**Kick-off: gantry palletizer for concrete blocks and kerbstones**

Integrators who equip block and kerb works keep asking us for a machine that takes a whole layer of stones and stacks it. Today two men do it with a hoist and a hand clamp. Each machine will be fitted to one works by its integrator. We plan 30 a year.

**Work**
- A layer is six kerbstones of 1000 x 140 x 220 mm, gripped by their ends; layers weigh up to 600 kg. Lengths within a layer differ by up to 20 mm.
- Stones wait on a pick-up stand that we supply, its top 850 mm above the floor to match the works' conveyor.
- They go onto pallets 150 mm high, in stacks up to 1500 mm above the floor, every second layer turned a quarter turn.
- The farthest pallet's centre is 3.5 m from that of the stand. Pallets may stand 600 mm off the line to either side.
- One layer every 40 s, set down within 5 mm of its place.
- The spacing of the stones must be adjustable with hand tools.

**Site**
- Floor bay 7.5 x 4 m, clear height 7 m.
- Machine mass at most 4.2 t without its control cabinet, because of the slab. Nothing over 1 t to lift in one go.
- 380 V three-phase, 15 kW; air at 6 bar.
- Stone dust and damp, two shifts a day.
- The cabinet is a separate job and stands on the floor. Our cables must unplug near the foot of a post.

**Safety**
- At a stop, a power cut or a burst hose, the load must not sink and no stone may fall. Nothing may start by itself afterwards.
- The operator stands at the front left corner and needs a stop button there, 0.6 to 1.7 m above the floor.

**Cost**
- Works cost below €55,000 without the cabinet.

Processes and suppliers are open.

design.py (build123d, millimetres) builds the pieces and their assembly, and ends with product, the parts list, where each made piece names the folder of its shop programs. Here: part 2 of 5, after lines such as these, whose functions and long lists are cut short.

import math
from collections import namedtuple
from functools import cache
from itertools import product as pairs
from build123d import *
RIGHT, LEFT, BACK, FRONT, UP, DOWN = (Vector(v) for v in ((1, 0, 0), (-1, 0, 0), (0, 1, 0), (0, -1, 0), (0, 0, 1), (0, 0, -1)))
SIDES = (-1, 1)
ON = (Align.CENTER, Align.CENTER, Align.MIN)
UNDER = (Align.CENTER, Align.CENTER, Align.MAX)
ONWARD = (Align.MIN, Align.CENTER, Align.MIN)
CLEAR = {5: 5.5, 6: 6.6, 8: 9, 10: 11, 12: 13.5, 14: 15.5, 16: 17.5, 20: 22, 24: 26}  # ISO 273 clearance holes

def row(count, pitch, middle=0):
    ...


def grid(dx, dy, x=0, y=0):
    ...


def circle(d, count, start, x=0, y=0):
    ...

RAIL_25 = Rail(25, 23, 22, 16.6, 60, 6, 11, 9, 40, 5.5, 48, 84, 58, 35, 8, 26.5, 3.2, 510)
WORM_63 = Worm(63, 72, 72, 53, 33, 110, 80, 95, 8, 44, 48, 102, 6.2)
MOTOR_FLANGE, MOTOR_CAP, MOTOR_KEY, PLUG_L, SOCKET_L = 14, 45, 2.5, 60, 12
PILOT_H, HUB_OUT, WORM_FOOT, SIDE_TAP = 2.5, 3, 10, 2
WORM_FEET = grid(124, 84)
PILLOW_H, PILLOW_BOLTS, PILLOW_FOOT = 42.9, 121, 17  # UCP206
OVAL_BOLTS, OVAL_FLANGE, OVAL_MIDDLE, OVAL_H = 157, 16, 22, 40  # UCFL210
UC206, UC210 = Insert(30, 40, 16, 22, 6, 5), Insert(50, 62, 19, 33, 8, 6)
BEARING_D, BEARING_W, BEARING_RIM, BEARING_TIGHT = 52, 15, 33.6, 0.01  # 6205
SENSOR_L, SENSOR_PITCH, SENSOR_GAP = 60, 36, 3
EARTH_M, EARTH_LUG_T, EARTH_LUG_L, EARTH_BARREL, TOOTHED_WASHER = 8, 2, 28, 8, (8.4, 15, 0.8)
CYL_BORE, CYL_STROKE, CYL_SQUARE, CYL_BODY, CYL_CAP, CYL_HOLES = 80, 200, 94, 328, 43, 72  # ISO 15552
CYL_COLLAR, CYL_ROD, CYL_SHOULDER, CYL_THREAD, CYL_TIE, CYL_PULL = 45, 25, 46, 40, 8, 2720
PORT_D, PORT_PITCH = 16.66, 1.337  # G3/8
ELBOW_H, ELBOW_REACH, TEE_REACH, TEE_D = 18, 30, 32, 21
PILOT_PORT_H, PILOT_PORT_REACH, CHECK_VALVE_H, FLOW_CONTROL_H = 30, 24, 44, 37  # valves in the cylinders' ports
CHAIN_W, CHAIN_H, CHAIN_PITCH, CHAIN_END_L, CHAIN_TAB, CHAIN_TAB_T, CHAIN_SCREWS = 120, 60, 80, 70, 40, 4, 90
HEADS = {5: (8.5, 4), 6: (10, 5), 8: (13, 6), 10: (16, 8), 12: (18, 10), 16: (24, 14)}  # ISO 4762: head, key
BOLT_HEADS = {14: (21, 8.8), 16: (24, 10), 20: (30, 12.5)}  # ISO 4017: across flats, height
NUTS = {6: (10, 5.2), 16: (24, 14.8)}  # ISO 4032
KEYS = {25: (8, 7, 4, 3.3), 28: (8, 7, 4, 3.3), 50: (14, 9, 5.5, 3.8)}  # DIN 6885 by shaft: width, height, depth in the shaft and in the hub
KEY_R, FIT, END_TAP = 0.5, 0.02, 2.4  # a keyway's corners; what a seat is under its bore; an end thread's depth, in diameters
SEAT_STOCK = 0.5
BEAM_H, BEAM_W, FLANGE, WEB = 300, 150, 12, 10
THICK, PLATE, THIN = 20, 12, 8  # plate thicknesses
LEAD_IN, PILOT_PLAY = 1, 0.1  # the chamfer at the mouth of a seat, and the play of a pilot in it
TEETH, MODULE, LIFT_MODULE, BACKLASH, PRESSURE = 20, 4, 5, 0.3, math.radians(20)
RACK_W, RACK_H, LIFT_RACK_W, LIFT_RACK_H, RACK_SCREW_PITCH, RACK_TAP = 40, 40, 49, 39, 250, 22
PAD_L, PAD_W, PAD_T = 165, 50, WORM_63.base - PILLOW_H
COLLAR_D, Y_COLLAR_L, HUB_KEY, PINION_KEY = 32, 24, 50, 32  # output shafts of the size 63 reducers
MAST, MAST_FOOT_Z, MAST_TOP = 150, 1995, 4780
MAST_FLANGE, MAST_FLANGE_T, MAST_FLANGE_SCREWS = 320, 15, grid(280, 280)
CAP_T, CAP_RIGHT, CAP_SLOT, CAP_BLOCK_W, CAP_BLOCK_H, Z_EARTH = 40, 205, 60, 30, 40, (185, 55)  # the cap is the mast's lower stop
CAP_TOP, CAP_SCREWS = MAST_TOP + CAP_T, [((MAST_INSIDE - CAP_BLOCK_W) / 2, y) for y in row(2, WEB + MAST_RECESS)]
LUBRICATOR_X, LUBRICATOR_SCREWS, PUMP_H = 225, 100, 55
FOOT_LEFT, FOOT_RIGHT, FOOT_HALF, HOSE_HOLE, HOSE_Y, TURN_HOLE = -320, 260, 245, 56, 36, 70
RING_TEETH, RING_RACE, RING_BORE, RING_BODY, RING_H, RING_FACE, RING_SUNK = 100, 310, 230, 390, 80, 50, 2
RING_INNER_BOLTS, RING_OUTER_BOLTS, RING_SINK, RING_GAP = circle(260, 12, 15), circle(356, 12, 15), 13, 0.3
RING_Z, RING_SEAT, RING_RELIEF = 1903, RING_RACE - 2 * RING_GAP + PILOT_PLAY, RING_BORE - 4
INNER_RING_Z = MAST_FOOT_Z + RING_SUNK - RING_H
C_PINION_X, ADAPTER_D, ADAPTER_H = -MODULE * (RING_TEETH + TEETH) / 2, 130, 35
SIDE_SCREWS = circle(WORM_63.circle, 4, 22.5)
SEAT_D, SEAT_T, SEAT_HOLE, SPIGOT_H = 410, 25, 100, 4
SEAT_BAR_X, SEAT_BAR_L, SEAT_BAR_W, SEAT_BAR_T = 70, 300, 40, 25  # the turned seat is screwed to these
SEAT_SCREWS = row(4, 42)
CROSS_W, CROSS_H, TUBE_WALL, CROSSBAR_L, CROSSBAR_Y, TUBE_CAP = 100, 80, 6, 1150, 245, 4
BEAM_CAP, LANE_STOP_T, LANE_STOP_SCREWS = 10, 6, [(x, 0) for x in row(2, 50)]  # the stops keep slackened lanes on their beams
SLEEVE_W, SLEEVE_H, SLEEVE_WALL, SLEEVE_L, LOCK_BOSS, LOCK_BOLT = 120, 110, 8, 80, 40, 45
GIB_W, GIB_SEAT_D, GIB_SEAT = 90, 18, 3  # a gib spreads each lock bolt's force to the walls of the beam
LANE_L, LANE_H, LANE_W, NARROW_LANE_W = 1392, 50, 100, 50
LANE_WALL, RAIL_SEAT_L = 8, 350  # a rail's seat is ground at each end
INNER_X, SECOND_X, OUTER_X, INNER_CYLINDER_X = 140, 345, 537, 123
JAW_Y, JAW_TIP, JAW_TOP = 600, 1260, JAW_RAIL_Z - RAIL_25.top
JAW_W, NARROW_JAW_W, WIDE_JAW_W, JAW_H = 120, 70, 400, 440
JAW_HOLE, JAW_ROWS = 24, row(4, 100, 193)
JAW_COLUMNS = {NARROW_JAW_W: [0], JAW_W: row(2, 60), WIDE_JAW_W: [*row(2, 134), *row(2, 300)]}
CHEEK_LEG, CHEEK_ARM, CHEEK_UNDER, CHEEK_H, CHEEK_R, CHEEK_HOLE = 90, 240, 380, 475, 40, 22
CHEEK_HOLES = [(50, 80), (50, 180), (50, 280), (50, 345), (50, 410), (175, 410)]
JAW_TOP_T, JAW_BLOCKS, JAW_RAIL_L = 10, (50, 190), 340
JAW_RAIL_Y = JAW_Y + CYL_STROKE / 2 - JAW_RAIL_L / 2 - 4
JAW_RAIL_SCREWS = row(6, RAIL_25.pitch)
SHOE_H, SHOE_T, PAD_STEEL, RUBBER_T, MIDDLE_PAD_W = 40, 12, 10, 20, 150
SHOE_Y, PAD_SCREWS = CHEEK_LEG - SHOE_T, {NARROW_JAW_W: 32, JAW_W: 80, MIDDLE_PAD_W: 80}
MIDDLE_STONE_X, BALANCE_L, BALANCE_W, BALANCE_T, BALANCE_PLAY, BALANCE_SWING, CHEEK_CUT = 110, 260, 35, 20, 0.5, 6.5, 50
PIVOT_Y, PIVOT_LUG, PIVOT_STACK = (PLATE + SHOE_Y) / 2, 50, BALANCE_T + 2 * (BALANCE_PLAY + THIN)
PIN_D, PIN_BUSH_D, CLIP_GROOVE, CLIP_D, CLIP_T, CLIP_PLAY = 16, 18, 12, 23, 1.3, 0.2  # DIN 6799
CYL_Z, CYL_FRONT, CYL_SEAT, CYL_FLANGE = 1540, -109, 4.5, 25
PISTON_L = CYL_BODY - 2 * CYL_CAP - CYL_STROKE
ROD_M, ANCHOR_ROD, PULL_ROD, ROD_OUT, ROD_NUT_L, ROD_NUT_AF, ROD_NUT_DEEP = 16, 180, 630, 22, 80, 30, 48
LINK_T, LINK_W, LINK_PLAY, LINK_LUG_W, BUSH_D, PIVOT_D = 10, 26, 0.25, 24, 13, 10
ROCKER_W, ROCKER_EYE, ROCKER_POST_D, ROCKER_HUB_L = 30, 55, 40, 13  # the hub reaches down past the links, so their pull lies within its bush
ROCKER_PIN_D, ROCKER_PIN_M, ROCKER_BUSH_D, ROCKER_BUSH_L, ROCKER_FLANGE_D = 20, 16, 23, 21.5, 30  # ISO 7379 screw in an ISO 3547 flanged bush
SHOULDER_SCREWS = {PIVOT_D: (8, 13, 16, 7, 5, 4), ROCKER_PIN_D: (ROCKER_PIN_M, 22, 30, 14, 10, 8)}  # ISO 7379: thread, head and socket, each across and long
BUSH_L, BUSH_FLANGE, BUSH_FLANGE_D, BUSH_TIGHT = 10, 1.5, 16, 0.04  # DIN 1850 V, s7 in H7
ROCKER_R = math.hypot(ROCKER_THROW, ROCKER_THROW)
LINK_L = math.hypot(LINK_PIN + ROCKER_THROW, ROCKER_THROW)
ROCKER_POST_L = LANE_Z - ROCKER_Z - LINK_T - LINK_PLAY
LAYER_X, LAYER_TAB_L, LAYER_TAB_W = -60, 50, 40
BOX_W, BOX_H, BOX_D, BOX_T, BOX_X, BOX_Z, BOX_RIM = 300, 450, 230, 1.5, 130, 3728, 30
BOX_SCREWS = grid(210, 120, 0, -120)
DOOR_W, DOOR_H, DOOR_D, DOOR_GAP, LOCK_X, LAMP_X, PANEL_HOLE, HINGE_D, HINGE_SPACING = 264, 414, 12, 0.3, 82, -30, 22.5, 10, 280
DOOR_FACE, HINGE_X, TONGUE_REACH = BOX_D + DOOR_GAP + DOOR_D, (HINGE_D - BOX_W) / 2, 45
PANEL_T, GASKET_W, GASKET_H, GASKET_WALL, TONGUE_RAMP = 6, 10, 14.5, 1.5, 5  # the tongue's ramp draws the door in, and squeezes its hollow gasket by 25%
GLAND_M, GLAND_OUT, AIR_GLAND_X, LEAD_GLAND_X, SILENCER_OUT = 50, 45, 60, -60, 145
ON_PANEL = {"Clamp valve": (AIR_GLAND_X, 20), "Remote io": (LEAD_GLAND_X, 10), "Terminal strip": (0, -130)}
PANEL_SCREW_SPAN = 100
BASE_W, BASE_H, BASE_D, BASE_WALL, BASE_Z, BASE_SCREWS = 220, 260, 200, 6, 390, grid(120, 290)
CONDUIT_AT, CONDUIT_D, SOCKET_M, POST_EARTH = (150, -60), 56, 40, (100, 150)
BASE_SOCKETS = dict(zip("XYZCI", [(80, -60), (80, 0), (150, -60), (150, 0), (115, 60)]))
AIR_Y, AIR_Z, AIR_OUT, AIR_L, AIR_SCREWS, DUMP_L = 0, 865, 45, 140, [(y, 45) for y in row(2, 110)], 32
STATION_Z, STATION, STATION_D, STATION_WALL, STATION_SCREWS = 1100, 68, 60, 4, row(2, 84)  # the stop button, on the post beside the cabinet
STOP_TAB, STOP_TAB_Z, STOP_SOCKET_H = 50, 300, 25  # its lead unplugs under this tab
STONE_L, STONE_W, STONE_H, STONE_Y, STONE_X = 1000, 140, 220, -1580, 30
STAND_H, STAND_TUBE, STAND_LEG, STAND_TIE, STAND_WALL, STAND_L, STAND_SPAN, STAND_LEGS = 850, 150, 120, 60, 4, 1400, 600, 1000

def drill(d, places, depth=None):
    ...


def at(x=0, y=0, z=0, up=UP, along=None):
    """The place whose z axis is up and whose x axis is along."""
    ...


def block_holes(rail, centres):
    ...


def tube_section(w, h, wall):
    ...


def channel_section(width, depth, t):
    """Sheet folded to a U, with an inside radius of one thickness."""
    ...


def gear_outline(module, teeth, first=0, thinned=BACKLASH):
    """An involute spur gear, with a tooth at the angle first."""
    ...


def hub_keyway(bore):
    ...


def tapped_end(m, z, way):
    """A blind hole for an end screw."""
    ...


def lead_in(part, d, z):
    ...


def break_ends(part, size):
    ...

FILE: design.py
def make_mast_cap():
    with BuildPart() as cap:
        with BuildSketch():
            with Locations((-MAST / 2, 0)):
                Rectangle(CAP_RIGHT + MAST / 2, MAST, align=(Align.MIN, Align.CENTER))
            with Locations((0, WEB / 2)):  # the cables' way into the mast
                RectangleRounded(CAP_SLOT, MAST, 10, align=(Align.CENTER, Align.MIN), mode=Mode.SUBTRACT)
        extrude(amount=CAP_T)
        drill(CLEAR[12], CAP_SCREWS)
        drill(EARTH_M, [(*Z_EARTH, CAP_T)], END_TAP * EARTH_M)
    return cap.part


def make_mast_foot():
    with BuildPart() as foot:
        with BuildSketch():
            with Locations((FOOT_LEFT, 0)):
                RectangleRounded(FOOT_RIGHT - FOOT_LEFT, 2 * FOOT_HALF, 20, align=(Align.MIN, Align.CENTER))
        extrude(amount=THICK)
        with BuildSketch():  # the seat that centres the slewing ring
            Circle(RING_SEAT / 2)
            Circle(RING_RELIEF / 2, mode=Mode.SUBTRACT)
        extrude(amount=RING_SUNK, mode=Mode.SUBTRACT)
        lead_in(foot, RING_SEAT, 0)
        drill(CLEAR[12], RING_INNER_BOLTS)
        drill(10, MAST_FLANGE_SCREWS)
        drill(HOSE_HOLE, [(0, HOSE_Y)])
        drill(TURN_HOLE + PILOT_PLAY, [(C_PINION_X, 0)])
        drill(CLEAR[8], [(C_PINION_X + x, y) for x, y in SIDE_SCREWS])
    return foot.part


def make_turn_adapter():
    with BuildPart() as adapter:
        Cylinder(ADAPTER_D / 2, ADAPTER_H, align=ON)
        Cylinder(TURN_HOLE / 2, THICK, align=UNDER)  # its spigot in the foot
        Hole(COLLAR_D / 2 + 4)
        drill(BEARING_D - BEARING_TIGHT, [(0, 0, -THICK)], BEARING_W + 1)  # the 6205's seat
        lead_in(adapter, BEARING_D - BEARING_TIGHT, -THICK)
        drill(WORM_63.pilot + PILOT_PLAY, [(0, 0, ADAPTER_H)], HUB_OUT + 1)
        lead_in(adapter, WORM_63.pilot + PILOT_PLAY, ADAPTER_H)
        break_ends(adapter, 1)
        drill(CLEAR[8], SIDE_SCREWS)
    return adapter.part


# ---- Clamp frame and lanes
def make_ring_seat():
    with BuildPart() as seat:
        Cylinder(SEAT_D / 2, SEAT_T, align=ON)
        Cylinder((RING_RACE - PILOT_PLAY) / 2, SEAT_T + SPIGOT_H, align=ON)
        chamfer(seat.edges().group_by(Axis.Z)[-1], LEAD_IN)
        Hole(SEAT_HOLE / 2)
        drill(12, RING_OUTER_BOLTS)
        drill(CLEAR[12], list(pairs(row(2, 2 * SEAT_BAR_X), SEAT_SCREWS)))
    return seat.part


def make_seat_bar():
    with BuildPart() as bar:
        Box(SEAT_BAR_L, SEAT_BAR_W, SEAT_BAR_T, align=ON)
        drill(12, [(y, 0) for y in SEAT_SCREWS])
    return bar.part


def make_cross_beam():
    with BuildPart() as beam:
        extrude(tube_section(CROSS_W, CROSS_H, TUBE_WALL), amount=CROSSBAR_L / 2, both=True)
    return beam.part


def make_seat_beam():
    with BuildPart() as beam:
        extrude(tube_section(CROSS_W, CROSS_H, TUBE_WALL), amount=CROSSBAR_Y - CROSS_W / 2, both=True)
    return beam.part


def tube_cap(w, h, t=TUBE_CAP, screws=()):
    with BuildPart() as cap:
        with BuildSketch():
            RectangleRounded(w - TUBE_WALL, h - TUBE_WALL, TUBE_WALL)
        extrude(amount=t)
        if screws:
            drill(8, screws)
    return cap.part


def make_cross_beam_cap():
    return tube_cap(CROSS_W, CROSS_H, BEAM_CAP, LANE_STOP_SCREWS)


def make_lane_stop():
    with BuildPart() as stop:
        with BuildSketch():
            RectangleRounded(SLEEVE_W, CROSS_H + 2 * SLEEVE_WALL, SLEEVE_WALL)
        extrude(amount=LANE_STOP_T)
        drill(CLEAR[8], LANE_STOP_SCREWS)
    return stop.part


def make_lane_cap():
    return tube_cap(LANE_W, LANE_H)


def make_narrow_lane_cap():
    return tube_cap(NARROW_LANE_W, LANE_H)


def lane(width):
    with BuildPart() as tube:
        extrude(tube_section(width, LANE_H, LANE_WALL), amount=LANE_L / 2, both=True)
        with Locations(*[(0, -LANE_H / 2, z) for z in row(2, LANE_L - RAIL_SEAT_L)]):
            Box(width, 2 * SEAT_STOCK, RAIL_SEAT_L, mode=Mode.SUBTRACT)
        drill(RAIL_25.screw, [at(0, -LANE_H / 2, s * JAW_RAIL_Y + z, FRONT) for s in SIDES for z in JAW_RAIL_SCREWS], 2 * LANE_WALL)
    return tube.part


def make_lane():
    return lane(LANE_W)


def make_narrow_lane():
    return lane(NARROW_LANE_W)


def make_lane_sleeve():
    with BuildPart() as sleeve:
        extrude(tube_section(SLEEVE_W, SLEEVE_H, SLEEVE_WALL), amount=SLEEVE_L / 2, both=True)
        drill(16, [at(0, SLEEVE_H / 2, 0, BACK)], 2 * SLEEVE_WALL)
    return sleeve.part


def make_lock_boss():
    with BuildPart() as boss:
        Box(LOCK_BOSS, LOCK_BOSS, PLATE, align=ON)
        Hole(16 / 2)
    return boss.part


def make_lane_gib():
    with BuildPart() as gib:
        Box(GIB_W, SLEEVE_L, PLATE, align=ON)
        drill(GIB_SEAT_D, [(0, 0, PLATE)], GIB_SEAT)  # the bolt's tip keeps it in its sleeve
    return gib.part


def make_lane_pad():
    with BuildPart() as pad:
        Box(SLEEVE_L, SLEEVE_W, SLEEVE_WALL, align=ON)
    return pad.part


def make_rocker_post():
    with BuildPart() as post:
        Cylinder(ROCKER_POST_D / 2, ROCKER_POST_L, align=UNDER)
        break_ends(post, 1)
        tapped_end(ROCKER_PIN_M, 0, UP)
    return post.part


def make_sensor_tab():
    with BuildPart() as tab:
        Box(LAYER_TAB_L, LAYER_TAB_W, THIN, align=ONWARD)
        drill(12, [(LAYER_X + INNER_X - LANE_W / 2, 0)])  # M12 x 1
    return tab.part


# ---- Jaws
def jaw_plate(width, rods):
    with BuildPart() as plate:
        Box(width, JAW_H, PLATE, align=(Align.CENTER, Align.MIN, Align.MIN))
        drill(JAW_HOLE, list(pairs(JAW_COLUMNS[width], JAW_ROWS)))
        drill(CLEAR[ROD_M], [(x, CYL_Z - JAW_TIP) for x in rods])
    return plate.part


def make_narrow_jaw_plate():
    return jaw_plate(NARROW_JAW_W, [0])


def make_jaw_plate():
    return jaw_plate(JAW_W, [0])


def make_wide_jaw_plate():
    return jaw_plate(WIDE_JAW_W, row(2, 2 * INNER_CYLINDER_X))


def jaw_cheek(tip):
    with BuildPart() as cheek:
        with BuildSketch() as outline:
            Polygon((PLATE, tip), (CHEEK_LEG, tip), (CHEEK_LEG, CHEEK_UNDER), (CHEEK_ARM, CHEEK_UNDER), (CHEEK_ARM, CHEEK_H), (PLATE, CHEEK_H), align=None)
            fillet(outline.vertices().sort_by_distance((CHEEK_LEG, CHEEK_UNDER))[0], CHEEK_R)
        extrude(amount=THIN)
        drill(CHEEK_HOLE, CHEEK_HOLES)
    return cheek.part


def make_jaw_cheek():
    return jaw_cheek(0)


def make_short_jaw_cheek():
    return jaw_cheek(CHEEK_CUT)


def jaw_top(width):
    with BuildPart() as top:
        with Locations((PLATE, 0)):
            Box(CHEEK_ARM - PLATE, width - 2 * THIN, JAW_TOP_T, align=ONWARD)
        drill(CLEAR[6], block_holes(RAIL_25, [(y, 0) for y in JAW_BLOCKS]))
    return top.part


def make_jaw_top():
    return jaw_top(JAW_W)


def make_narrow_jaw_top():
    return jaw_top(NARROW_JAW_W)


def link_lug(width):
    with BuildPart() as lug:
        Box(width - 2 * THIN, LINK_LUG_W, PLATE, align=ON)
        Hole(8 / 2)
    return lug.part


def make_link_lug():
    return link_lug(JAW_W)


def make_narrow_link_lug():
    return link_lug(NARROW_JAW_W)


def pad_screws(pad):
    return [(x, 0) for x in row(2, PAD_SCREWS[pad])]


def shoe(width, pad):
    with BuildPart() as slab:
        Box(width, SHOE_H, SHOE_T, align=ON)
        drill(CLEAR[8], pad_screws(pad))
    return slab.part


def make_jaw_shoe():
    return shoe(JAW_W - 2 * THIN, JAW_W)


def make_narrow_jaw_shoe():
    return shoe(NARROW_JAW_W - 2 * THIN, NARROW_JAW_W)


def make_middle_jaw_shoe():
    return shoe(2 * INNER_X - JAW_W, MIDDLE_PAD_W)


def make_swivel_shoe():
    return shoe(JAW_W, JAW_W)


def make_pivot_lug():
    """About its pin; it is welded on at its end along x."""
    with BuildPart() as lug:
        with Locations((PIVOT_Y - PLATE, 0)):
            Box(PIVOT_LUG, PIVOT_LUG, THIN, align=(Align.MAX, Align.CENTER, Align.MIN))
        Hole(PIN_D / 2)
    return lug.part


def make_balance_bar():
    with BuildPart() as bar:
        Box(BALANCE_L, BALANCE_W, BALANCE_T, align=ON)
        drill(PIN_BUSH_D, [(x, 0) for x in row(3, MIDDLE_STONE_X)])
    return bar.part


def make_rocker():
    with BuildPart() as rocker:
        with BuildSketch():
            SlotCenterToCenter(2 * ROCKER_R, ROCKER_W)
            Circle(ROCKER_EYE / 2)
        extrude(amount=LINK_T)
        fillet(rocker.edges().filter_by(Axis.Z).filter_by(lambda e: e.is_interior), ROCKER_W)
        Hole(ROCKER_BUSH_D / 2)
        drill(8, [(s * ROCKER_R, 0) for s in SIDES])
    return rocker.part


def make_rocker_hub():
    with BuildPart() as hub:
        Cylinder(ROCKER_POST_D / 2, ROCKER_HUB_L, align=ON)
        break_ends(hub, 1)
        Hole(ROCKER_BUSH_D / 2)
        lead_in(hub, ROCKER_BUSH_D, ROCKER_HUB_L)
    return hub.part


def make_link():
    with BuildPart() as link:
        with BuildSketch():
            with Locations((LINK_L / 2, 0)):
                SlotCenterToCenter(LINK_L, LINK_W)
        extrude(amount=LINK_T)
        drill(BUSH_D, [(0, 0), (LINK_L, 0)])
    return link.part


def make_cylinder_flange():
    with BuildPart() as flange:
        Box(CYL_SQUARE, CYL_SQUARE, CYL_FLANGE, align=UNDER)
        drill(CYL_COLLAR + PILOT_PLAY, [(0, 0)], CYL_SEAT)  # ISO 15552 centring collar
        lead_in(flange, CYL_COLLAR + PILOT_PLAY, 0)
        Hole(ROD_M / 2)
        drill(CLEAR[10], grid(CYL_HOLES, CYL_HOLES))
    return flange.part


def make_rod_coupling():
    with BuildPart() as nut:
        with BuildSketch():
            RegularPolygon(ROD_NUT_AF / 2, 6, major_radius=False)
        extrude(amount=ROD_NUT_L)
        Hole(ROD_M / 2)
        drill(20, [(0, 0)], ROD_NUT_DEEP)  # M20 x 1.5, the piston rod's thread
    return nut.part


# ---- Valve box
def make_box_shell():
    with BuildPart() as shell:
        extrude(Plane.YZ * channel_section(BOX_W, BOX_D - BOX_T, BOX_T), amount=BOX_H / 2 - BOX_T, both=True)
        drill(CLEAR[8], [(z, x) for x, z in BOX_SCREWS])
    return shell.part


def make_box_floor():
    with BuildPart() as floor:
        Box(BOX_D - BOX_T, BOX_W, BOX_T, align=ONWARD)
    return floor.part


def make_box_roof():
    with BuildPart() as roof:
        Box(BOX_D - BOX_T, BOX_W, BOX_T, align=ONWARD)
        drill(GLAND_M + 0.5, [(GLAND_OUT, x) for x in (AIR_GLAND_X, LEAD_GLAND_X)])
        drill(PANEL_HOLE, [(SILENCER_OUT, AIR_GLAND_X)])
    return roof.part


def make_box_frame():
    with BuildPart() as frame:
        with BuildSketch():
            Rectangle(BOX_W, BOX_H)
            RectangleRounded(BOX_W - 2 * BOX_RIM, BOX_H - 2 * BOX_RIM, 5, mode=Mode.SUBTRACT)
        extrude(amount=BOX_T)
    return frame.part


def make_box_door():
    with BuildPart() as door:
        extrude(Plane.YZ * channel_section(DOOR_H, DOOR_D, BOX_T), amount=DOOR_W / 2 - 3 * BOX_T, both=True)
        extrude(Plane.XZ * channel_section(DOOR_W, DOOR_D, BOX_T), amount=DOOR_H / 2 - 3 * BOX_T, both=True)
        drill(PANEL_HOLE, [(LOCK_X, 0), (LAMP_X, 0)])
    return door.part


def make_box_panel():
    with BuildPart() as panel:
        Box(BOX_W - 2 * BOX_RIM - 4, BOX_H - 2 * BOX_RIM - 4, PANEL_T, align=ON)
        drill(CLEAR[8], BOX_SCREWS)
        drill(5, [(x, z) for x0, z in ON_PANEL.values() for x in row(2, PANEL_SCREW_SPAN, x0)])
    return panel.part


# ---- Pick-up stand
def make_stand_beam():
    with BuildPart() as beam:
        extrude(tube_section(STAND_TUBE, STAND_TUBE, STAND_WALL), amount=STAND_L / 2, both=True)
    return beam.part


def make_stand_leg():
    with BuildPart() as leg:
        extrude(tube_section(STAND_LEG, STAND_LEG, STAND_WALL), amount=STAND_H - STAND_TUBE)
    return leg.part


def make_stand_tie():
    with BuildPart() as tie:
        extrude(tube_section(STAND_TIE, STAND_TIE, STAND_WALL), amount=(STAND_SPAN - STAND_LEG) / 2, both=True)
    return tie.part


def make_kerbstone():
    with BuildPart() as stone:
        Box(STONE_W, STONE_L, STONE_H, align=ON)
        chamfer(stone.edges().filter_by(Axis.Y).group_by(Axis.Z)[-1], 5)
    return stone.part


# ---- Bought guides, racks and bearings
def rail_section(rail, play):
    w, n, h = rail.width / 2 + play, rail.waist / 2 + play, rail.height
    half = [(w, -play), (w, 0.45 * h), (n, 0.58 * h), (n, 0.68 * h), (w, 0.8 * h), (w, 0.95 * h + play), (w - 0.05 * h, h + play)]
    with BuildSketch(Plane.YZ) as section:
        Polygon(*half, *[(-y, z) for y, z in half[::-1]], align=None)
    return section.sketch


def make_rail(rail, length):
    with BuildPart() as bar:
        extrude(rail_section(rail, 0), amount=length / 2, both=True)
        with Locations(*[(x, 0, rail.height) for x in row(round(length / rail.pitch), rail.pitch)]):
            CounterBoreHole(rail.screw / 2 + 0.5, rail.head / 2, rail.sink, rail.height)
    return bar.part


@cache
def make_block(rail):
    with BuildPart() as block:
        with Locations((0, 0, rail.gap)):
            Box(rail.steel_l, rail.block_w, rail.top - rail.gap, align=ON)
            chamfer(block.edges().filter_by(Axis.X).group_by(Axis.Z)[-1], 1)
            Box(rail.block_l, rail.block_w - 2, rail.top - rail.gap - 2, align=ON)  # end caps with wipers
        extrude(rail_section(rail, 0.1), amount=rail.block_l, both=True, mode=Mode.SUBTRACT)
        drill(rail.screw, [(x, y, rail.top) for x, y in grid(rail.holes, rail.holes)], rail.deep)
    return block.part


def rack(module, teeth, width, height):
    """Along x from the middle of a gap."""
    pitch, lean, root = math.pi * module, math.tan(PRESSURE), height - 2.25 * module
    foot, tip = pitch / 4 + 1.25 * module * lean, pitch / 4 - module * lean
    crest = [((k + 0.5) * pitch + x, z) for k in range(teeth) for x, z in ((-foot, root), (-tip, height), (tip, height), (foot, root))]
    with BuildPart() as bar:
        with BuildSketch(Plane.XZ):
            Polygon((0, root), (0, 0), (teeth * pitch, 0), (teeth * pitch, root), *crest[::-1], align=None)
        extrude(amount=width / 2, both=True)
    return bar.part


def make_rack(module, teeth, width, height, start, screws):
    with BuildPart() as bar:
        add(rack(module, teeth, width, height))
        drill(10, [(x - start, 0) for x in screws], RACK_TAP)  # tapped from the back
    return bar.part


def race(r, z):
    """The four-point raceway between the slewing rings, balls and seals."""
    return [(r, z - 14), (r + 12, z), (r, z + 14)]


def make_slewing_inner_ring():
    r = RING_RACE / 2 - RING_GAP
    with BuildPart() as ring:
        with BuildSketch(Plane.XZ):
            Polygon((RING_BORE / 2, 0), (r, 0), *race(r, (RING_Z + RING_H - INNER_RING_Z) / 2), (r, RING_H), (RING_BORE / 2, RING_H), align=None)
        revolve()
        drill(12, [(x, y, RING_H) for x, y in RING_INNER_BOLTS], 28)
    return ring.part


def make_slewing_outer_ring():
    r = RING_RACE / 2
    with BuildPart() as ring:
        extrude(Pos(0, 0, RING_H) * gear_outline(MODULE, RING_TEETH, 180 / RING_TEETH, 0.1), amount=RING_FACE, dir=DOWN)
        Cylinder(RING_BODY / 2, RING_H, align=ON)
        with BuildSketch(Plane.XZ):
            Polygon((0, 0), (r, 0), *race(r, (INNER_RING_Z - RING_Z + RING_H) / 2), (r, RING_H), (0, RING_H), align=None)
        revolve(mode=Mode.SUBTRACT)
        with Locations(*[(x, y, RING_H) for x, y in RING_OUTER_BOLTS]):
            CounterBoreHole(CLEAR[12] / 2, 10, RING_SINK, RING_H)
    return ring.part


def make_pillow_block():
    hub = 41
    with BuildPart() as housing:
        with BuildSketch():
            RectangleRounded(PAD_L, 48, 14)
        extrude(amount=PILLOW_FOOT)
        fillet(housing.edges().group_by(Axis.Z)[-1], 2)
        with BuildSketch(Plane.XZ):
            with Locations((0, PILLOW_H)):
                Circle(hub)
            Polygon((-hub - 3, PILLOW_FOOT / 2), (hub + 3, PILLOW_FOOT / 2), (hub, PILLOW_H), (-hub, PILLOW_H), align=None)
        extrude(amount=13.5, both=True)
        with Locations(Pos(0, 0, PILLOW_H) * Rot(0, 40, 0)):  # grease nipple
            Cylinder(3.5, hub + 3, align=ON)
            Cylinder(2.2, hub + 7, align=ON)
        with Locations(at(0, 0, PILLOW_H, BACK)):
            Hole(20.05)
            Hole(24.05, 5.05)  # raceway
        with BuildSketch():
            with GridLocations(PILLOW_BOLTS, 1, 2, 1):
                SlotOverall(21, 17)
        extrude(amount=PILLOW_FOOT, mode=Mode.SUBTRACT)
    return housing.part


def grub_places(insert, out=0):
    """Where the two grub screws end on the shaft, or so far out from it."""
    return [Rot(0, 0, a) * at(insert.bore / 2 + out, 0, insert.long - insert.grub + 1, RIGHT) for a in (-60, 60)]


def make_insert_ring(insert):
    """The turning ring of a bearing insert; z = 0 is the row of balls."""
    with BuildPart() as ring:
        with Locations((0, 0, -insert.short)):
            Cylinder(insert.rim / 2, insert.short + insert.long, align=ON)
        Cylinder(insert.rim / 2 + 4, 10)
        Hole(insert.bore / 2)
        drill(insert.grub, grub_places(insert), insert.grub)
    return ring.part


def make_flange_bearing():
    hub = 58
    with BuildPart() as housing:
        with BuildSketch():
            Circle(hub)
            with GridLocations(OVAL_BOLTS, 1, 2, 1):
                Circle(20)
            make_hull()
        extrude(amount=OVAL_FLANGE)
        with Locations((0, 0, OVAL_FLANGE)):
            Cone(hub - 2, hub - 4, OVAL_H - OVAL_FLANGE, align=ON)
        with Locations(Pos(0, 0, 28) * Rot(0, 0, 50) * Rot(0, 90, 0)):  # grease nipple
            Cylinder(3.5, hub + 4, align=ON)
            Cylinder(2.2, hub + 8, align=ON)
        Hole(UC210.rim / 2 + 0.05)
        drill(UC210.rim + 8.1, [(0, 0, OVAL_MIDDLE)], 5.05)  # raceway
        drill(86, [(0, 0, 0), (0, 0, OVAL_H)], 5)  # the seals lie deep
        drill(19, [(x, 0) for x in row(2, OVAL_BOLTS)])
    return housing.part


def make_bearing_ring(bore, d):
    with BuildPart() as ring:
        Cylinder(d / 2, BEARING_W, align=ON)
        Hole(bore / 2)
    return ring.part


@cache
def make_pad_plate(width):
    """The steel back of a rubber-metal rail."""
    with BuildPart() as plate:
        Box(width, SHOE_H, PAD_STEEL, align=ON)
        drill(8, pad_screws(width))
    return plate.part


@cache
def make_pad_rubber(width):
    with BuildPart() as rubber:
        with Locations((0, 0, PAD_STEEL)):
            Box(width, SHOE_H, RUBBER_T, align=ON)
    return rubber.part


# ---- Bought servos: z = 0 is the mounting face, the shaft points down, the sockets look along x
def socket_heights(m):
    return m.length - 25, m.length + MOTOR_CAP / 2


def key_width(m):
    return 2 * round(0.14 * m.shaft)  # DIN 6885


def socket_faces(m):
    return m.frame / 2, 0.3 * m.frame + 4


def make_servo_flange(m):
    with BuildPart() as flange:
        Box(m.frame, m.frame, MOTOR_FLANGE, align=ON)
        chamfer(flange.edges().filter_by(Axis.Z), m.screw)
        Cylinder(m.pilot / 2, 3, align=UNDER)
        Hole(m.shaft / 2 + 0.05)
        drill(CLEAR[m.screw], circle(m.circle, 4, 45))
    return flange.part


def make_servo_housing(m):
    channel = m.circle / 2 / math.sqrt(2) - 1.05 * m.screw
    with BuildPart() as housing:
        with BuildSketch(Plane.XY.offset(MOTOR_FLANGE)):
            Rectangle(m.frame, m.frame)
            with GridLocations(2 * channel + m.frame, 2 * channel + m.frame, 2, 2):  # a key reaches the screws down the corners
                RectangleRounded(m.frame, m.frame, 3, mode=Mode.SUBTRACT)
            with PolarLocations(m.frame / 2, 4):
                with GridLocations(1, 0.36 * m.frame, 1, 2):
                    Rectangle(5, 0.06 * m.frame, mode=Mode.SUBTRACT)
        extrude(amount=m.length - MOTOR_FLANGE)
        Cylinder(0.43 * m.frame, m.length - 10, align=ON, mode=Mode.SUBTRACT)
        Hole(m.shaft / 2 + 0.05)
        with Locations(at(socket_faces(m)[0], 0, socket_heights(m)[0], RIGHT)):
            Cylinder(m.plug / 2, SOCKET_L, align=ON)
    return housing.part


def make_servo_stator(m):
    with BuildPart() as stator:
        with Locations((0, 0, MOTOR_FLANGE + 6)):
            Cylinder(0.43 * m.frame, 0.8 * m.length - 35, align=ON)
        Hole(0.28 * m.frame + 0.5)
    return stator.part


def make_servo_brake(m):
    with BuildPart() as brake:
        with Locations((0, 0, m.length - 10)):
            Cylinder(0.4 * m.frame, 0.2 * m.length - 4, align=UNDER)
        Hole(m.shaft / 2 + 3.5, m.length)
    return brake.part


def make_servo_encoder(m):
    with BuildPart() as cap:
        with Locations((0, 0, m.length)):
            Cylinder(0.3 * m.frame, MOTOR_CAP, align=ON)
            chamfer(cap.edges().group_by(Axis.Z)[-1], 4)
            Cylinder(m.shaft / 2 + 0.5, 21, align=ON, mode=Mode.SUBTRACT)
        with Locations(at(socket_faces(m)[1], 0, socket_heights(m)[1], RIGHT)):
            Box(24, 24, 8, align=UNDER)
            Cylinder(17 / 2, SOCKET_L, align=ON)
    return cap.part


def make_servo_rotor(m):
    with BuildPart() as rotor:
        with Locations((0, 0, -m.reach)):
            Cylinder(m.shaft / 2, m.reach + m.length + 20, align=ON)
        break_ends(rotor, 1)
        with Locations((0, 0, 3 - m.reach)):
            Box(m.shaft / 2 + MOTOR_KEY, key_width(m), m.reach - 12, align=ONWARD)
        with Locations((0, 0, MOTOR_FLANGE + 0.1)):
            Cylinder(m.shaft / 2 + 3, m.length - MOTOR_FLANGE - 10.2, align=ON)
        with Locations((0, 0, MOTOR_FLANGE + 6)):
            Cylinder(0.28 * m.frame, 0.8 * m.length - 35, align=ON)
    return rotor.part


@cache
def make_motor_plug(thread):
    with BuildPart() as plug:
        Cylinder(thread / 2 + 3, 22, align=ON)
        Cylinder(thread / 2 + 1, PLUG_L, align=ON)
        break_ends(plug, 1)
        Cylinder(thread / 2, SOCKET_L, align=ON, mode=Mode.SUBTRACT)
    return plug.part


# ---- Bought worm reducers: the output lies along z, the worm along y at x = size
def make_reducer_case(d):
    w, m = d.reducer, d.servo
    barrel = w.top - w.size
    with BuildPart() as case:
        with Locations(((w.top - w.base) / 2, 0)):
            Box(w.top + w.base, 2 * w.half, 2 * w.side - 3)
            with Locations((0, 0, w.side), (0, 0, -w.side)):  # a pocket in each side
                Box(w.top + w.base - 2 * WORM_FOOT, 2 * w.half - 6, 2 * (w.side - w.core), mode=Mode.SUBTRACT)
        Cylinder(w.boss / 2, 2 * w.side)
        Cylinder(w.pilot / 2, 2 * (w.side + PILOT_H))
        with Locations(*[(w.top, 0, z) for z in row(5, 0.22 * w.side)]):  # cooling ribs
            Box(8, 1.7 * w.half, 0.12 * w.side, mode=Mode.SUBTRACT)
        with Locations(at(w.size, d.face, 0, BACK)):
            Cylinder(barrel - 2, d.face + w.half, align=UNDER)
            Box(m.frame, m.frame, MOTOR_FLANGE, align=UNDER)
            Cylinder(m.pilot / 2 + 0.03, 4, align=UNDER, mode=Mode.SUBTRACT)
            Cylinder(m.shaft / 2 + 11, m.reach + 10, align=UNDER, mode=Mode.SUBTRACT)
            Cylinder(10.05, d.face + w.half - 5, align=UNDER, mode=Mode.SUBTRACT)
            drill(m.screw, circle(m.circle, 4, 45), MOTOR_FLANGE)
        drill(2 * (w.size - w.wheel) + 5, [at(w.size, 0, 0, BACK)], 0.6 * w.half)
        drill(2 * w.wheel + 4, [(0, 0)], w.core - 7)
        Hole(w.hub / 2 + 0.05)
        drill(w.screw, [(x, y, s * w.side) for x, y in circle(w.circle, 8, 22.5) for s in SIDES], SIDE_TAP * w.screw)
        drill(CLEAR[w.screw], [at(-w.base, y, z, RIGHT) for y, z in WORM_FEET], WORM_FOOT)
        drill(14, [at(w.top, y, z, RIGHT) for y, z in WORM_FEET], WORM_FOOT)
    return case.part


def make_reducer_cap(d):
    with BuildPart() as cap:
        with Locations(at(d.reducer.size, -d.reducer.half, 0, FRONT)):
            Cylinder(0.8 * (d.reducer.top - d.reducer.size), 3, align=ON)
    return cap.part

def make_reducer_worm(d):
    w, m = d.reducer, d.servo
    with BuildPart() as worm:
        with Locations(at(w.size, 0, 0, BACK)):
            Cylinder(w.size - w.wheel - 0.5, 1.2 * w.half - 0.2)
        with Locations(at(w.size, d.face - 6, 0, BACK, d.sockets)):
            Cylinder(10, d.face + w.half - 12, align=UNDER)
            Cylinder(m.shaft / 2 + 8, m.reach + 2, align=UNDER)  # hollow input, with a keyway
            Cylinder(m.shaft / 2, m.reach - 5, align=UNDER, mode=Mode.SUBTRACT)
            Box(m.shaft / 2 + MOTOR_KEY + 0.3, key_width(m), m.reach - 5, align=(Align.MIN, Align.CENTER, Align.MAX), mode=Mode.SUBTRACT)
    return worm.part


def make_reducer_wheel(d):
    w = d.reducer
    with BuildPart() as wheel:
        Cylinder(w.wheel, 0.6 * w.side)
        Cylinder(w.hub / 2 + 6, 2 * (w.core - 7) - 0.2)
        Cylinder(w.hub / 2, 2 * (w.side + HUB_OUT))
        hub_keyway(d.bore)
        Hole(d.bore / 2)
    return wheel.part


# ---- Bought helical-bevel reducer: the output lies along z, the input along y
def make_bevel_case(d):
    b, m = d.reducer, d.servo
    with BuildPart() as case:
        with BuildSketch():
            with Locations((-b.base, -b.below)):
                RectangleRounded(b.base + b.top, b.below + b.above, 40, align=Align.MIN)
        extrude(amount=b.side - 3, both=True)
        Cylinder(b.boss / 2, 2 * b.side)
        Cylinder(b.pilot / 2, 2 * (b.side + PILOT_H))
        with Locations(at(d.offset, d.face, 0, BACK)):
            Cylinder(m.frame / 2 - 10, d.face - b.above, align=UNDER)  # the motor's adapter
            Box(m.frame, m.frame, MOTOR_FLANGE, align=UNDER)
            Cylinder(m.pilot / 2 + 0.03, 4, align=UNDER, mode=Mode.SUBTRACT)
            Cylinder(m.shaft / 2 + 11, m.reach + 10, align=UNDER, mode=Mode.SUBTRACT)
            Cylinder(20.05, d.face - b.wheel + 5, align=UNDER, mode=Mode.SUBTRACT)
            drill(m.screw, circle(m.circle, 4, 45), MOTOR_FLANGE)
        drill(62.1, [at(d.offset, b.wheel + 40, 0, BACK)], 20)  # the input's bearings
        drill(2 * b.wheel + 4, [(0, 0)], b.side / 2)
        Hole(b.hub / 2 + 0.05)
        drill(b.screw, [(x, y, s * b.side) for x, y in circle(b.circle, 8, 22.5) for s in SIDES], SIDE_TAP * b.screw)
    return case.part


def make_bevel_cap(d):
    """The inspection cover."""
    b = d.reducer
    with BuildPart() as cap:
        with BuildSketch(Plane.YZ.offset(-b.base)):
            with Locations(((b.above - b.below) / 2, 0)):
                RectangleRounded(b.above, 1.4 * b.side, 15)
        extrude(amount=-4)
    return cap.part


def make_bevel_input(d):
    m = d.servo
    with BuildPart() as shaft:
        with Locations(at(d.offset, d.reducer.wheel + 40, 0, BACK)):
            Cylinder(31, 39.8)
        with Locations(at(d.offset, d.face - 6, 0, BACK, d.sockets)):
            Cylinder(20, d.face - 6.5 - d.reducer.wheel, align=UNDER)
            Cylinder(m.shaft / 2 + 8, m.reach + 2, align=UNDER)  # hollow input, with a keyway
            Cylinder(m.shaft / 2, m.reach - 5, align=UNDER, mode=Mode.SUBTRACT)
            Box(m.shaft / 2 + MOTOR_KEY + 0.3, key_width(m), m.reach - 5, align=(Align.MIN, Align.CENTER, Align.MAX), mode=Mode.SUBTRACT)
    return shaft.part


def make_bevel_wheel(d):
    b = d.reducer
    with BuildPart() as wheel:
        Cylinder(b.wheel, 0.6 * b.side)
        Cylinder(b.hub / 2 + 6, b.side - 0.2)
        Cylinder(b.hub / 2, 2 * (b.side + HUB_OUT))
        hub_keyway(d.bore)
        Hole(d.bore / 2)
    return wheel.part


# ---- Bought air parts
def cylinder_ports():
    return -CYL_CAP / 2, CYL_CAP / 2 - CYL_BODY


def make_cylinder_barrel():
    with BuildPart() as barrel:
        with BuildSketch(Plane.XY.offset(-CYL_CAP)):
            RectangleRounded(CYL_SQUARE - 3, CYL_SQUARE - 3, 12)
            Circle(CYL_BORE / 2, mode=Mode.SUBTRACT)
            with GridLocations(CYL_HOLES, CYL_HOLES, 2, 2):
                Circle(CYL_TIE / 2 + 0.25, mode=Mode.SUBTRACT)
            with PolarLocations(CYL_SQUARE / 2 - 1.5, 4):  # sensor slots
                Rectangle(8, 5, mode=Mode.SUBTRACT)
        extrude(amount=2 * CYL_CAP - CYL_BODY)
    return barrel.part


def make_cylinder_caps():
    """Both end caps on their four tie rods."""
    with BuildPart() as caps:
        with Locations(*[(0, 0, z) for z in cylinder_ports()]):
            Box(CYL_SQUARE, CYL_SQUARE, CYL_CAP)
        fillet(caps.edges().filter_by(Axis.Z), 9)
        with GridLocations(CYL_HOLES, CYL_HOLES, 2, 2):
            Cylinder(CYL_TIE / 2, CYL_BODY, align=UNDER)
        Cylinder(CYL_COLLAR / 2, 34, align=ON)
        with Locations((0, 0, -CYL_BODY)):
            Cylinder(CYL_COLLAR / 2, 4, align=UNDER)
        drill(CYL_ROD + 0.1, [(0, 0)], CYL_CAP + 1)
        drill(10, [(x, y, z) for x, y in grid(CYL_HOLES, CYL_HOLES) for z in (0, -CYL_BODY)], 16)
        ports = [at(0, CYL_SQUARE / 2, z, BACK) for z in cylinder_ports()]
        drill(PORT_D, ports, 10)
        drill(10, ports, 25)
        drill(8, [(0, CYL_SQUARE / 2 - 18, -CYL_BODY / 2)], (CYL_BODY - CYL_CAP) / 2)
    return caps.part


def make_cylinder_rod():
    with BuildPart() as rod:
        with Locations((0, 0, CYL_CAP - CYL_BODY + 0.1)):
            Cylinder(CYL_BORE / 2 - 0.05, PISTON_L - 0.2, align=ON)  # piston
            Cylinder(CYL_ROD / 2, CYL_BODY - CYL_CAP + CYL_SHOULDER - 0.1, align=ON)
        with Locations((0, 0, CYL_SHOULDER)):
            Cylinder(20 / 2, CYL_THREAD, align=ON)
            with GridLocations(44, 1, 2, 1):
                Box(22, CYL_ROD, 7, align=UNDER, mode=Mode.SUBTRACT)  # spanner flats
        chamfer(rod.edges().group_by(Axis.Z)[-1], 1)
    return rod.part


@cache
def make_elbow(hose):
    with BuildPart() as elbow:
        with BuildSketch():
            RegularPolygon(10, 6, major_radius=False)
        extrude(amount=6)
        Cylinder(PORT_D / 2, 8, align=UNDER)
        Cylinder(9.5, ELBOW_H + hose / 2 + 5, align=ON)
        with Locations(at(0, 0, ELBOW_H, RIGHT)):
            Cylinder(hose / 2 + 3, ELBOW_REACH, align=ON)
            Cylinder(hose / 2 + 0.1, ELBOW_REACH, align=ON, mode=Mode.SUBTRACT)
        drill(8, [(0, 0)], ELBOW_H)
    return elbow.part


@cache
def make_port_valve(high):
    """A banjo with a throttle screw. Its hose leaves along x, its pilot tube the other way."""
    with BuildPart() as valve:
        add(make_elbow(12))
        Cylinder(9.5, high, align=ON)
        drill(8, [(0, 0)], PILOT_PORT_H)
        with Locations((0, 0, high)):
            Cylinder(5, 9, align=ON)
        with Locations(at(0, 0, ELBOW_H, RIGHT)):
            Cylinder(6.1, ELBOW_REACH, align=ON, mode=Mode.SUBTRACT)
        with Locations(at(0, 0, PILOT_PORT_H, LEFT)):
            Cylinder(4.5, PILOT_PORT_REACH, align=ON)
            Cylinder(2.05, PILOT_PORT_REACH, align=ON, mode=Mode.SUBTRACT)
    return valve.part


def make_dump_valve():
    """The air goes through along z; the knob on x takes a padlock."""
    with BuildPart() as valve:
        Box(44, 44, DUMP_L, align=ON)
        Cylinder(PORT_D / 2, 8, align=UNDER)
        with Locations(at(0, 0, DUMP_L / 2, RIGHT)):
            Cylinder(14, 42, align=ON)
            Box(28, 6, 56, align=ON)
            Cylinder(7, 45, align=UNDER)  # silencer
        drill(7, [(49, 0, DUMP_L / 2)])
        drill(PORT_D, [(0, 0, DUMP_L)], 10)
        Hole(4)
    return valve.part


def make_air_unit():
    """Filter, regulator with gauge, and oiler on their wall bracket; x along the ports, y up."""
    with BuildPart() as unit:
        with Locations((0, 15)):
            Box(AIR_L, 80, 3, align=ON)
        Box(AIR_L, 44, AIR_OUT + 25, align=ON)
        for x, top in ((-33, 95), (33, 45)):
            with Locations(at(x, 0, AIR_OUT, BACK)):
                Cylinder(24, 130, align=UNDER)  # bowl
                Cylinder(6, 150, align=UNDER)  # drain
                Cylinder(top / 6, top, align=ON)  # knob, sight dome
        with Locations((-33, 0, AIR_OUT + 25)):
            Cylinder(21, 22, align=ON)  # gauge
        drill(PORT_D, [at(s * AIR_L / 2, 0, AIR_OUT, RIGHT) for s in SIDES], 10)
        drill(8, [at(0, 0, AIR_OUT, RIGHT)])
        drill(CLEAR[6], AIR_SCREWS, 3)
    return unit.part


def panel_unit(height, depth):
    with BuildPart() as unit:
        Box(PANEL_SCREW_SPAN + 14, 30, 5, align=ON)
        Box(PANEL_SCREW_SPAN - 20, height, depth, align=ON)
        drill(CLEAR[5], [(x, 0) for x in row(2, PANEL_SCREW_SPAN)])
    return unit.part


def make_clamp_valve():
    with BuildPart() as valve:
        add(panel_unit(60, 55))
        with Locations(*[(x, -30, 28) for x in row(3, 28)]):  # two coils, and the pressure switch between them
            Box(24, 50, 36, align=(Align.CENTER, Align.MAX, Align.CENTER))
        with Locations(*[at(x, 30, GLAND_OUT - BOX_T - PANEL_T, BACK) for x in row(3, 28)], (0, 0, 55)):  # three ports, and the exhaust
            Cylinder(11, 18, align=ON)
            Cylinder(8.1, 18, align=ON, mode=Mode.SUBTRACT)
    return valve.part


def make_silencer():
    with BuildPart() as silencer:
        Cylinder(11, 30, align=UNDER)
        Cylinder(16, 12, align=ON)
        chamfer(silencer.edges().group_by(Axis.Z)[-1], 2)
        Cylinder(8.1, 30, align=UNDER, mode=Mode.SUBTRACT)
    return silencer.part


def make_remote_io():
    with BuildPart() as module:
        add(panel_unit(100, 70))
        with Locations(*[(x, 0, 70) for x in row(5, 13)]):
            Box(1, 100, 4, mode=Mode.SUBTRACT)
    return module.part


def make_terminal_strip():
    with BuildPart() as strip:
        add(panel_unit(45, 42))
        with Locations(*[(x, 0, 42) for x in row(12, 6)]):
            Box(0.8, 45, 20, mode=Mode.SUBTRACT)
    return strip.part


def make_lubricator():
    with BuildPart() as pump:
        Box(70, LUBRICATOR_SCREWS + 20, 6, align=ON)
        Box(70, 76, PUMP_H, align=ON)
        Cylinder(32, 160, align=ON)
        chamfer(pump.edges().group_by(Axis.Z)[-1], 4)
        drill(CLEAR[6], [(0, y) for y in row(2, LUBRICATOR_SCREWS)])
    return pump.part


# ---- Bought electric parts and fittings
def make_chain_end():
    """The last link of a drag chain, which leaves it along x; its tab lies behind."""
    with BuildPart() as end:
        Box(CHAIN_END_L, CHAIN_W, CHAIN_H, align=ONWARD)
        fillet(end.edges().filter_by(Axis.Y).group_by(Axis.X)[-1], 20)
        with Locations((0, 0, CHAIN_H / 2)):
            Box(3 * CHAIN_END_L, CHAIN_W - 10, CHAIN_H - 2 * CHAIN_TAB_T, mode=Mode.SUBTRACT)
        with Locations((-CHAIN_TAB, 0)):
            Box(CHAIN_TAB, CHAIN_W, CHAIN_TAB_T, align=ONWARD)
        drill(CLEAR[6], [(-CHAIN_TAB / 2, y) for y in row(2, CHAIN_SCREWS)])
    return end.part


@cache
def make_sensor():
    """z = 0 is its sensing face."""
    with BuildPart() as sensor:
        Cylinder(6, SENSOR_L - 10, align=ON)
        Cylinder(4.5, SENSOR_L, align=ON)
        break_ends(sensor, 0.5)
    return sensor.part


@cache
def make_sensor_nut():
    with BuildPart() as nut:
        with BuildSketch():
            RegularPolygon(17 / 2, 6, major_radius=False)
        extrude(amount=4)
        Hole(12 / 2)
    return nut.part


@cache
def make_earth_lug():
    """Its lead leaves along x."""
    with BuildPart() as lug:
        Cylinder(EARTH_M, EARTH_LUG_T, align=ON)
        Box(EARTH_LUG_L, EARTH_BARREL, EARTH_LUG_T, align=ONWARD)
        with Locations(at(EARTH_LUG_L, 0, EARTH_BARREL / 2 + 0.5, RIGHT)):
            Cylinder(EARTH_BARREL / 2, EARTH_LUG_L / 2, align=UNDER)
        Hole(EARTH_M / 2 + 0.2)
    return lug.part


def make_grommet(hole, panel):
    r, lip = hole / 2, 3
    with BuildPart() as grommet:
        with Locations((0, 0, -lip)):
            Cylinder(r + 2, panel + 2 * lip, align=ON)
        with BuildSketch():
            Circle(r + lip)
            Circle(r, mode=Mode.SUBTRACT)
        extrude(amount=panel, mode=Mode.SUBTRACT)
        Hole(r - 4)
    return grommet.part


def make_door_gasket():
    w, h = DOOR_W - 4 * BOX_T, DOOR_H - 4 * BOX_T
    with BuildPart() as gasket:
        with BuildSketch():
            Rectangle(w, h)
            Rectangle(w - 2 * GASKET_W, h - 2 * GASKET_W, mode=Mode.SUBTRACT)
        extrude(amount=GASKET_H)
        with BuildSketch(Plane.XY.offset(GASKET_WALL)):
            Rectangle(w - 2 * GASKET_WALL, h - 2 * GASKET_WALL)
            Rectangle(w - 2 * (GASKET_W - GASKET_WALL), h - 2 * (GASKET_W - GASKET_WALL), mode=Mode.SUBTRACT)
        extrude(amount=GASKET_H - 2 * GASKET_WALL, mode=Mode.SUBTRACT)
    return gasket.part


def make_reed_switch():
    with BuildPart() as switch:
        Box(6, 5, 30, align=(Align.MIN, Align.CENTER, Align.CENTER))
    return switch.part


def make_base_box():
    """x across, y up, z out from the post."""
    with BuildPart() as box:
        Box(BASE_W, BASE_H, BASE_D, align=ON)
        fillet(box.edges().filter_by(Axis.Z), 10)
        Box(150, BASE_H + 56, BASE_WALL, align=ON)  # lugs
        with Locations((0, 0, BASE_WALL)):
            Box(BASE_W - 2 * BASE_WALL, BASE_H - 2 * BASE_WALL, BASE_D - 2 * BASE_WALL, align=ON, mode=Mode.SUBTRACT)
        drill(CLEAR[8], BASE_SCREWS, BASE_WALL)
        drill(63, [at(CONDUIT_AT[1], BASE_H / 2, CONDUIT_AT[0], BACK)], BASE_WALL)
        drill(SOCKET_M, [at(y, -BASE_H / 2, x, BACK) for x, y in BASE_SOCKETS.values()], BASE_WALL)
    return box.part


def make_stop_box():
    """x across, y up, z out from the post."""
    inside = STATION - 2 * STATION_WALL
    with BuildPart() as box:
        Box(STATION, STATION, STATION_D, align=ON)
        fillet(box.edges().filter_by(Axis.Z), 6)
        Box(STATION + 32, 20, STATION_WALL, align=ON)  # lugs
        with Locations(at(0, -STATION / 2, STATION_D / 4, FRONT)):
            Cylinder(10, 18, align=ON)  # gland
            Hole(3.1, 18)
        with Locations((0, 0, STATION_WALL)):
            Box(inside, inside, STATION_D - 2 * STATION_WALL, align=ON, mode=Mode.SUBTRACT)
        drill(CLEAR[5], [(x, 0) for x in STATION_SCREWS])
        drill(22, [(0, 0, STATION_D)], STATION_WALL)
    return box.part


def fitting(thread, length, flats, height, bore=0):
    with BuildPart() as body:
        Cylinder(thread / 2, length, align=UNDER)
        with BuildSketch():
            RegularPolygon(flats / 2, 6, major_radius=False)
        extrude(amount=6)
        Cylinder(flats / 2 - 1, height, align=ON)
        chamfer(body.edges().group_by(Axis.Z)[-1], 2)
        if bore:
            Hole(bore / 2)
    return body.part


def make_conduit_fitting():
    return fitting(63, 12, 70, 45, CONDUIT_D + 1)


def make_base_socket():
    return fitting(SOCKET_M, 14, 46, 35)


def make_cable_gland():
    return fitting(GLAND_M, 12, 57, 34, 41)


@cache
def make_panel_nut(thread):
    with BuildPart() as nut:
        with BuildSketch():
            RegularPolygon(thread / 2 + 3, 6, major_radius=False)
        extrude(amount=5)
        Hole(thread / 2)
    return nut.part


def make_stop_socket():
    """z = 0 is the top of its tab; the plug screws on from below."""
    with BuildPart() as socket:
        add(fitting(16, THIN, 20, STOP_SOCKET_H))
        Cylinder(12 / 2, THIN + SOCKET_L, align=UNDER)
    return socket.part


def make_stop_button():
    with BuildPart() as button:
        Cylinder(11, 40, align=UNDER)
        Cylinder(14, 18, align=ON)
        with Locations((0, 0, 18)):
            Cylinder(20, 12, align=ON)
        fillet(button.edges().group_by(Axis.Z)[-1], 5)
    return button.part


def make_pilot_lamp():
    with BuildPart() as lamp:
        Cylinder(11, 40, align=UNDER)
        Cylinder(15, 14, align=ON)
        fillet(lamp.edges().group_by(Axis.Z)[-1], 5)
    return lamp.part


def make_door_lock():
    with BuildPart() as lock:
        Cylinder(11, DOOR_D + DOOR_GAP + BOX_T, align=UNDER)
        with BuildSketch():
            SlotOverall(96, 28, rotation=90)
        extrude(amount=14)
        fillet(lock.edges().group_by(Axis.Z)[-1], 3)
        drill(6, [(0, 0, -DOOR_D - DOOR_GAP - BOX_T)], 12)
    return lock.part


def make_lock_tongue():
    with BuildPart() as tongue:
        with BuildSketch():
            with Locations((-10, 0)):
                SlotOverall(TONGUE_REACH + 10, 20, align=(Align.MIN, Align.CENTER))
        extrude(amount=4)
        with BuildSketch(Plane.YZ.offset(TONGUE_REACH)):  # its tip is bent to a ramp on both sides
            Polygon((-10, 0), (10, 0), (22, TONGUE_RAMP), (22, TONGUE_RAMP + 4), (10, 4), (-10, 4), (-22, TONGUE_RAMP + 4), (-22, TONGUE_RAMP), align=None)
        extrude(amount=-18)
        Hole(CLEAR[6] / 2)
    return tongue.part


def make_hinge_pin_half():
    with BuildPart() as half:
        Cylinder(HINGE_D / 2, 20, align=UNDER)
        fillet(half.edges().group_by(Axis.Z)[0], 3.5)
        Cylinder(2.75, 14, align=ON)
    return half.part


def make_hinge_door_half():
    with BuildPart() as half:
        Cylinder(HINGE_D / 2, 20, align=ON)
        fillet(half.edges().group_by(Axis.Z)[-1], 3.5)
        Box(-HINGE_X - DOOR_W / 2, 4, 16, align=ONWARD)  # the leaf
        Cylinder(2.85, 15, align=ON, mode=Mode.SUBTRACT)
    return half.part


# ---- Standard parts
@cache
def make_buffer(size):
    with BuildPart() as buffer:
        Cylinder(size.d / 2, size.h, align=ON)
        fillet(buffer.edges().group_by(Axis.Z)[-1], 4)
        Cylinder(size.stud / 2, size.stud_l, align=UNDER)
    return buffer.part


@cache
def make_screw(d, length):
    head, key = HEADS[d]
    with BuildPart() as screw:
        Cylinder(d / 2, length, align=UNDER)
        Cylinder(head / 2, d, align=ON)
        break_ends(screw, 0.6)
        with BuildSketch(Plane.XY.offset(d)):
            RegularPolygon(key / 2, 6, major_radius=False)
        extrude(amount=-0.55 * d, mode=Mode.SUBTRACT)
    return screw.part


@cache
def make_bolt(d, length):
    flats, high = BOLT_HEADS[d]
    with BuildPart() as bolt:
        with BuildSketch():
            RegularPolygon(flats / 2, 6, major_radius=False)
        extrude(amount=high)
        Cylinder(d / 2, length, align=UNDER)
        chamfer(bolt.edges().group_by(Axis.Z)[0], 0.6)
    return bolt.part


def make_grub_screw(d, length):
    with BuildPart() as screw:
        Cylinder(d / 2, length, align=UNDER)
        break_ends(screw, 0.6)
        with BuildSketch():
            RegularPolygon(d / 4, 6, major_radius=False)
        extrude(amount=-length / 2, mode=Mode.SUBTRACT)
    return screw.part


@cache
def make_nut(d):
    with BuildPart() as nut:
        with BuildSketch():
            RegularPolygon(NUTS[d][0] / 2, 6, major_radius=False)
        extrude(amount=NUTS[d][1])
        Hole(d / 2)
    return nut.part


@cache
def make_washer(bore, d, t):
    with BuildPart() as washer:
        Cylinder(d / 2, t, align=ON)
        Hole(bore / 2)
    return washer.part


@cache
def make_threaded_rod(length):
    with BuildPart() as rod:
        Cylinder(ROD_M / 2, length, align=UNDER)
        chamfer(rod.edges().group_by(Axis.Z)[0], 0.6)
    return rod.part


@cache
def make_key(shaft, length):
    with BuildPart() as key:
        with BuildSketch():
            SlotOverall(length, KEYS[shaft][0])
        extrude(amount=KEYS[shaft][1])
        chamfer(key.edges().group_by(Axis.Z)[-1], 0.4)
    return key.part


def make_pivot_pin():
    """z = 0 is the underside of its head."""
    groove = PIVOT_STACK + CLIP_PLAY
    with BuildPart() as pin:
        Cylinder(PIN_D / 2 - 0.02, groove + 5, align=UNDER)
        Cylinder(PIN_D / 2 + 3, 3, align=ON)
        break_ends(pin, 0.8)
        with BuildSketch(Plane.XY.offset(-groove)):
            Circle(PIN_D)
            Circle(CLIP_GROOVE / 2, mode=Mode.SUBTRACT)
        extrude(amount=-CLIP_T - 0.05, mode=Mode.SUBTRACT)
    return pin.part


def make_e_clip():
    """Its mouth looks against x."""
    with BuildPart() as clip:
        Cylinder(CLIP_D / 2, CLIP_T, align=ON)
        Hole(CLIP_GROOVE / 2)
        Box(CLIP_D, 0.85 * CLIP_GROOVE, CLIP_T, align=(Align.MAX, Align.CENTER, Align.MIN), mode=Mode.SUBTRACT)
    return clip.part


def make_wrapped_bush():
    with BuildPart() as bush:
        Cylinder((PIN_BUSH_D + BUSH_TIGHT) / 2, BALANCE_T, align=ON)
        break_ends(bush, 0.3)
        Hole(PIN_D / 2)
    return bush.part


@cache
def make_bronze_bush():
    with BuildPart() as bush:
        Cylinder((BUSH_D + BUSH_TIGHT) / 2, BUSH_L - BUSH_FLANGE, align=ON)
        Cylinder(BUSH_FLANGE_D / 2, BUSH_FLANGE, align=UNDER)
        chamfer(bush.edges().group_by(Axis.Z)[-1], 0.4)
        Hole(PIVOT_D / 2)
    return bush.part


def make_rocker_bush():
    with BuildPart() as bush:
        Cylinder((ROCKER_BUSH_D + BUSH_TIGHT) / 2, ROCKER_BUSH_L - BUSH_FLANGE, align=ON)
        Cylinder(ROCKER_FLANGE_D / 2, BUSH_FLANGE, align=UNDER)
        chamfer(bush.edges().group_by(Axis.Z)[-1], 0.4)
        Hole(ROCKER_PIN_D / 2)
    return bush.part


@cache
def make_shoulder_screw(d=PIVOT_D, eye=LINK_T):
    """z = 0 is the shoulder's seat; eye is the length of what turns on it."""
    m, thread_l, head_d, head_h, socket, socket_deep = SHOULDER_SCREWS[d]
    long = eye + BUSH_FLANGE + 2 * LINK_PLAY
    with BuildPart() as screw:
        Cylinder(m / 2, thread_l, align=UNDER)
        Cylinder(d / 2 - 0.02, long, align=ON)
        with Locations((0, 0, long)):
            Cylinder(head_d / 2, head_h, align=ON)
        break_ends(screw, 0.6)
        with BuildSketch(Plane.XY.offset(long + head_h)):
            RegularPolygon(socket / 2, 6, major_radius=False)
        extrude(amount=-socket_deep, mode=Mode.SUBTRACT)
    return screw.part


# ---- Assembly: each copy is noted with its body, its joins and its step as it is put in
Copy = namedtuple("Copy", "name piece body low high")
COPIES, JOINS, FASTENERS = [], [], {}
LOCKED = ((6, 12), (8, 12))  # screws that grip too little to keep their preload by themselves


def moves(place, way):
    """The words of a step that comes along way: one move, or a list of them from its place outward."""
    turned = [[round(v, 3) for v in (place * Pos(w)).position - place.position] for w in (way if isinstance(way, list) else [way])]
    far = math.hypot(*turned[0])
    return {"path": turned} if len(turned) > 1 else {"from": [round(v / far, 4) for v in turned[0]], "travel": round(far)}


class Unit:
    """Copies that are placed from one origin. With a way, they are put together aside and then brought in as one."""

    def __init__(self, name, into=None, place=Location(), way=None, body=None, **sizes):
        self.name, self.into, self.way, self.body = name, into, way, body or into.body
        self.place = into.place * place if into else place
        self.steps, self.begun = into.steps if into and not way else [], False
        self.__dict__.update(sizes)

    def begin(self):
        if self.into and not self.begun:
            self.into.begin()
            if self.way:
                self.into.steps += [{"group": self.name, "steps": self.steps}, {"put": ["@" + self.name], **moves(self.into.place, self.way)}]
        self.begun = True


def touch(a, b):
    return all(p <= t + 0.2 and s <= q + 0.2 for p, q, s, t in zip(a.low, a.high, b.low, b.high))


def put(units, piece, shape, places=(Location(),), way=None, body=None, join=(), with_last=False):
    """Copies of a piece in each unit. They come down their own z axis, or along way: a vector, a path, a length along that axis,
    or two lengths: that one and, before it, one along their own x axis.
    join is its kind and the pieces that it is made with, where they touch. with_last: in the step of the piece before."""
    box, out = shape.bounding_box(), []
    for unit in units if isinstance(units, list) else [units]:
        given = lambda value: value(unit) if callable(value) else value
        unit.begin()
        steps = []
        for local in given(places):
            place = unit.place * local
            corners = [(place * Pos(c)).position for c in pairs(*zip(box.min, box.max))]
            copy = Copy(f"{piece}-{sum(c.piece == piece for c in COPIES) + 1}", piece, given(body) or unit.body, [*map(min, *corners)], [*map(max, *corners)])
            JOINS.extend([c.name, copy.name, join[0]] for c in COPIES if c.piece in join[1:] and c.body == copy.body and touch(c, copy))
            COPIES.append(copy)
            out.append(place * shape)
            comes = given(way) or box.size.Z + 20
            if isinstance(comes, tuple):
                words = moves(place, [UP * comes[0], RIGHT * comes[1]])
            else:
                words = moves(place, UP * comes) if isinstance(comes, (int, float)) else moves(unit.place, comes)
            if with_last:
                unit.steps[-1]["put"].append(copy.name)
            elif same := [step for step, copies in steps if step.items() >= words.items() and not any(touch(c, copy) for c in copies)]:
                same[0]["put"].append(copy.name)
                next(copies for step, copies in steps if step is same[0]).append(copy)
            else:
                steps.append(({"put": [copy.name], **words}, [copy]))
        unit.steps += [step for step, _ in steps]
    return out


def screws(units, d, length, places, way=None, lock=False, **words):
    name = f"Screw M{d}x{length}" + (" with thread lock" if lock or (d, length) in LOCKED else "")
    FASTENERS[name] = {"bought": f"ISO4762 M{d}x{length}"}
    return put(units, name, make_screw(d, length), places, way or length + 2, **words)


def bolts(units, d, length, places, way=None):
    FASTENERS[f"Bolt M{d}x{length}"] = {"bought": f"ISO4017 M{d}x{length}"}
    return put(units, f"Bolt M{d}x{length}", make_bolt(d, length), places, way or length + 2)
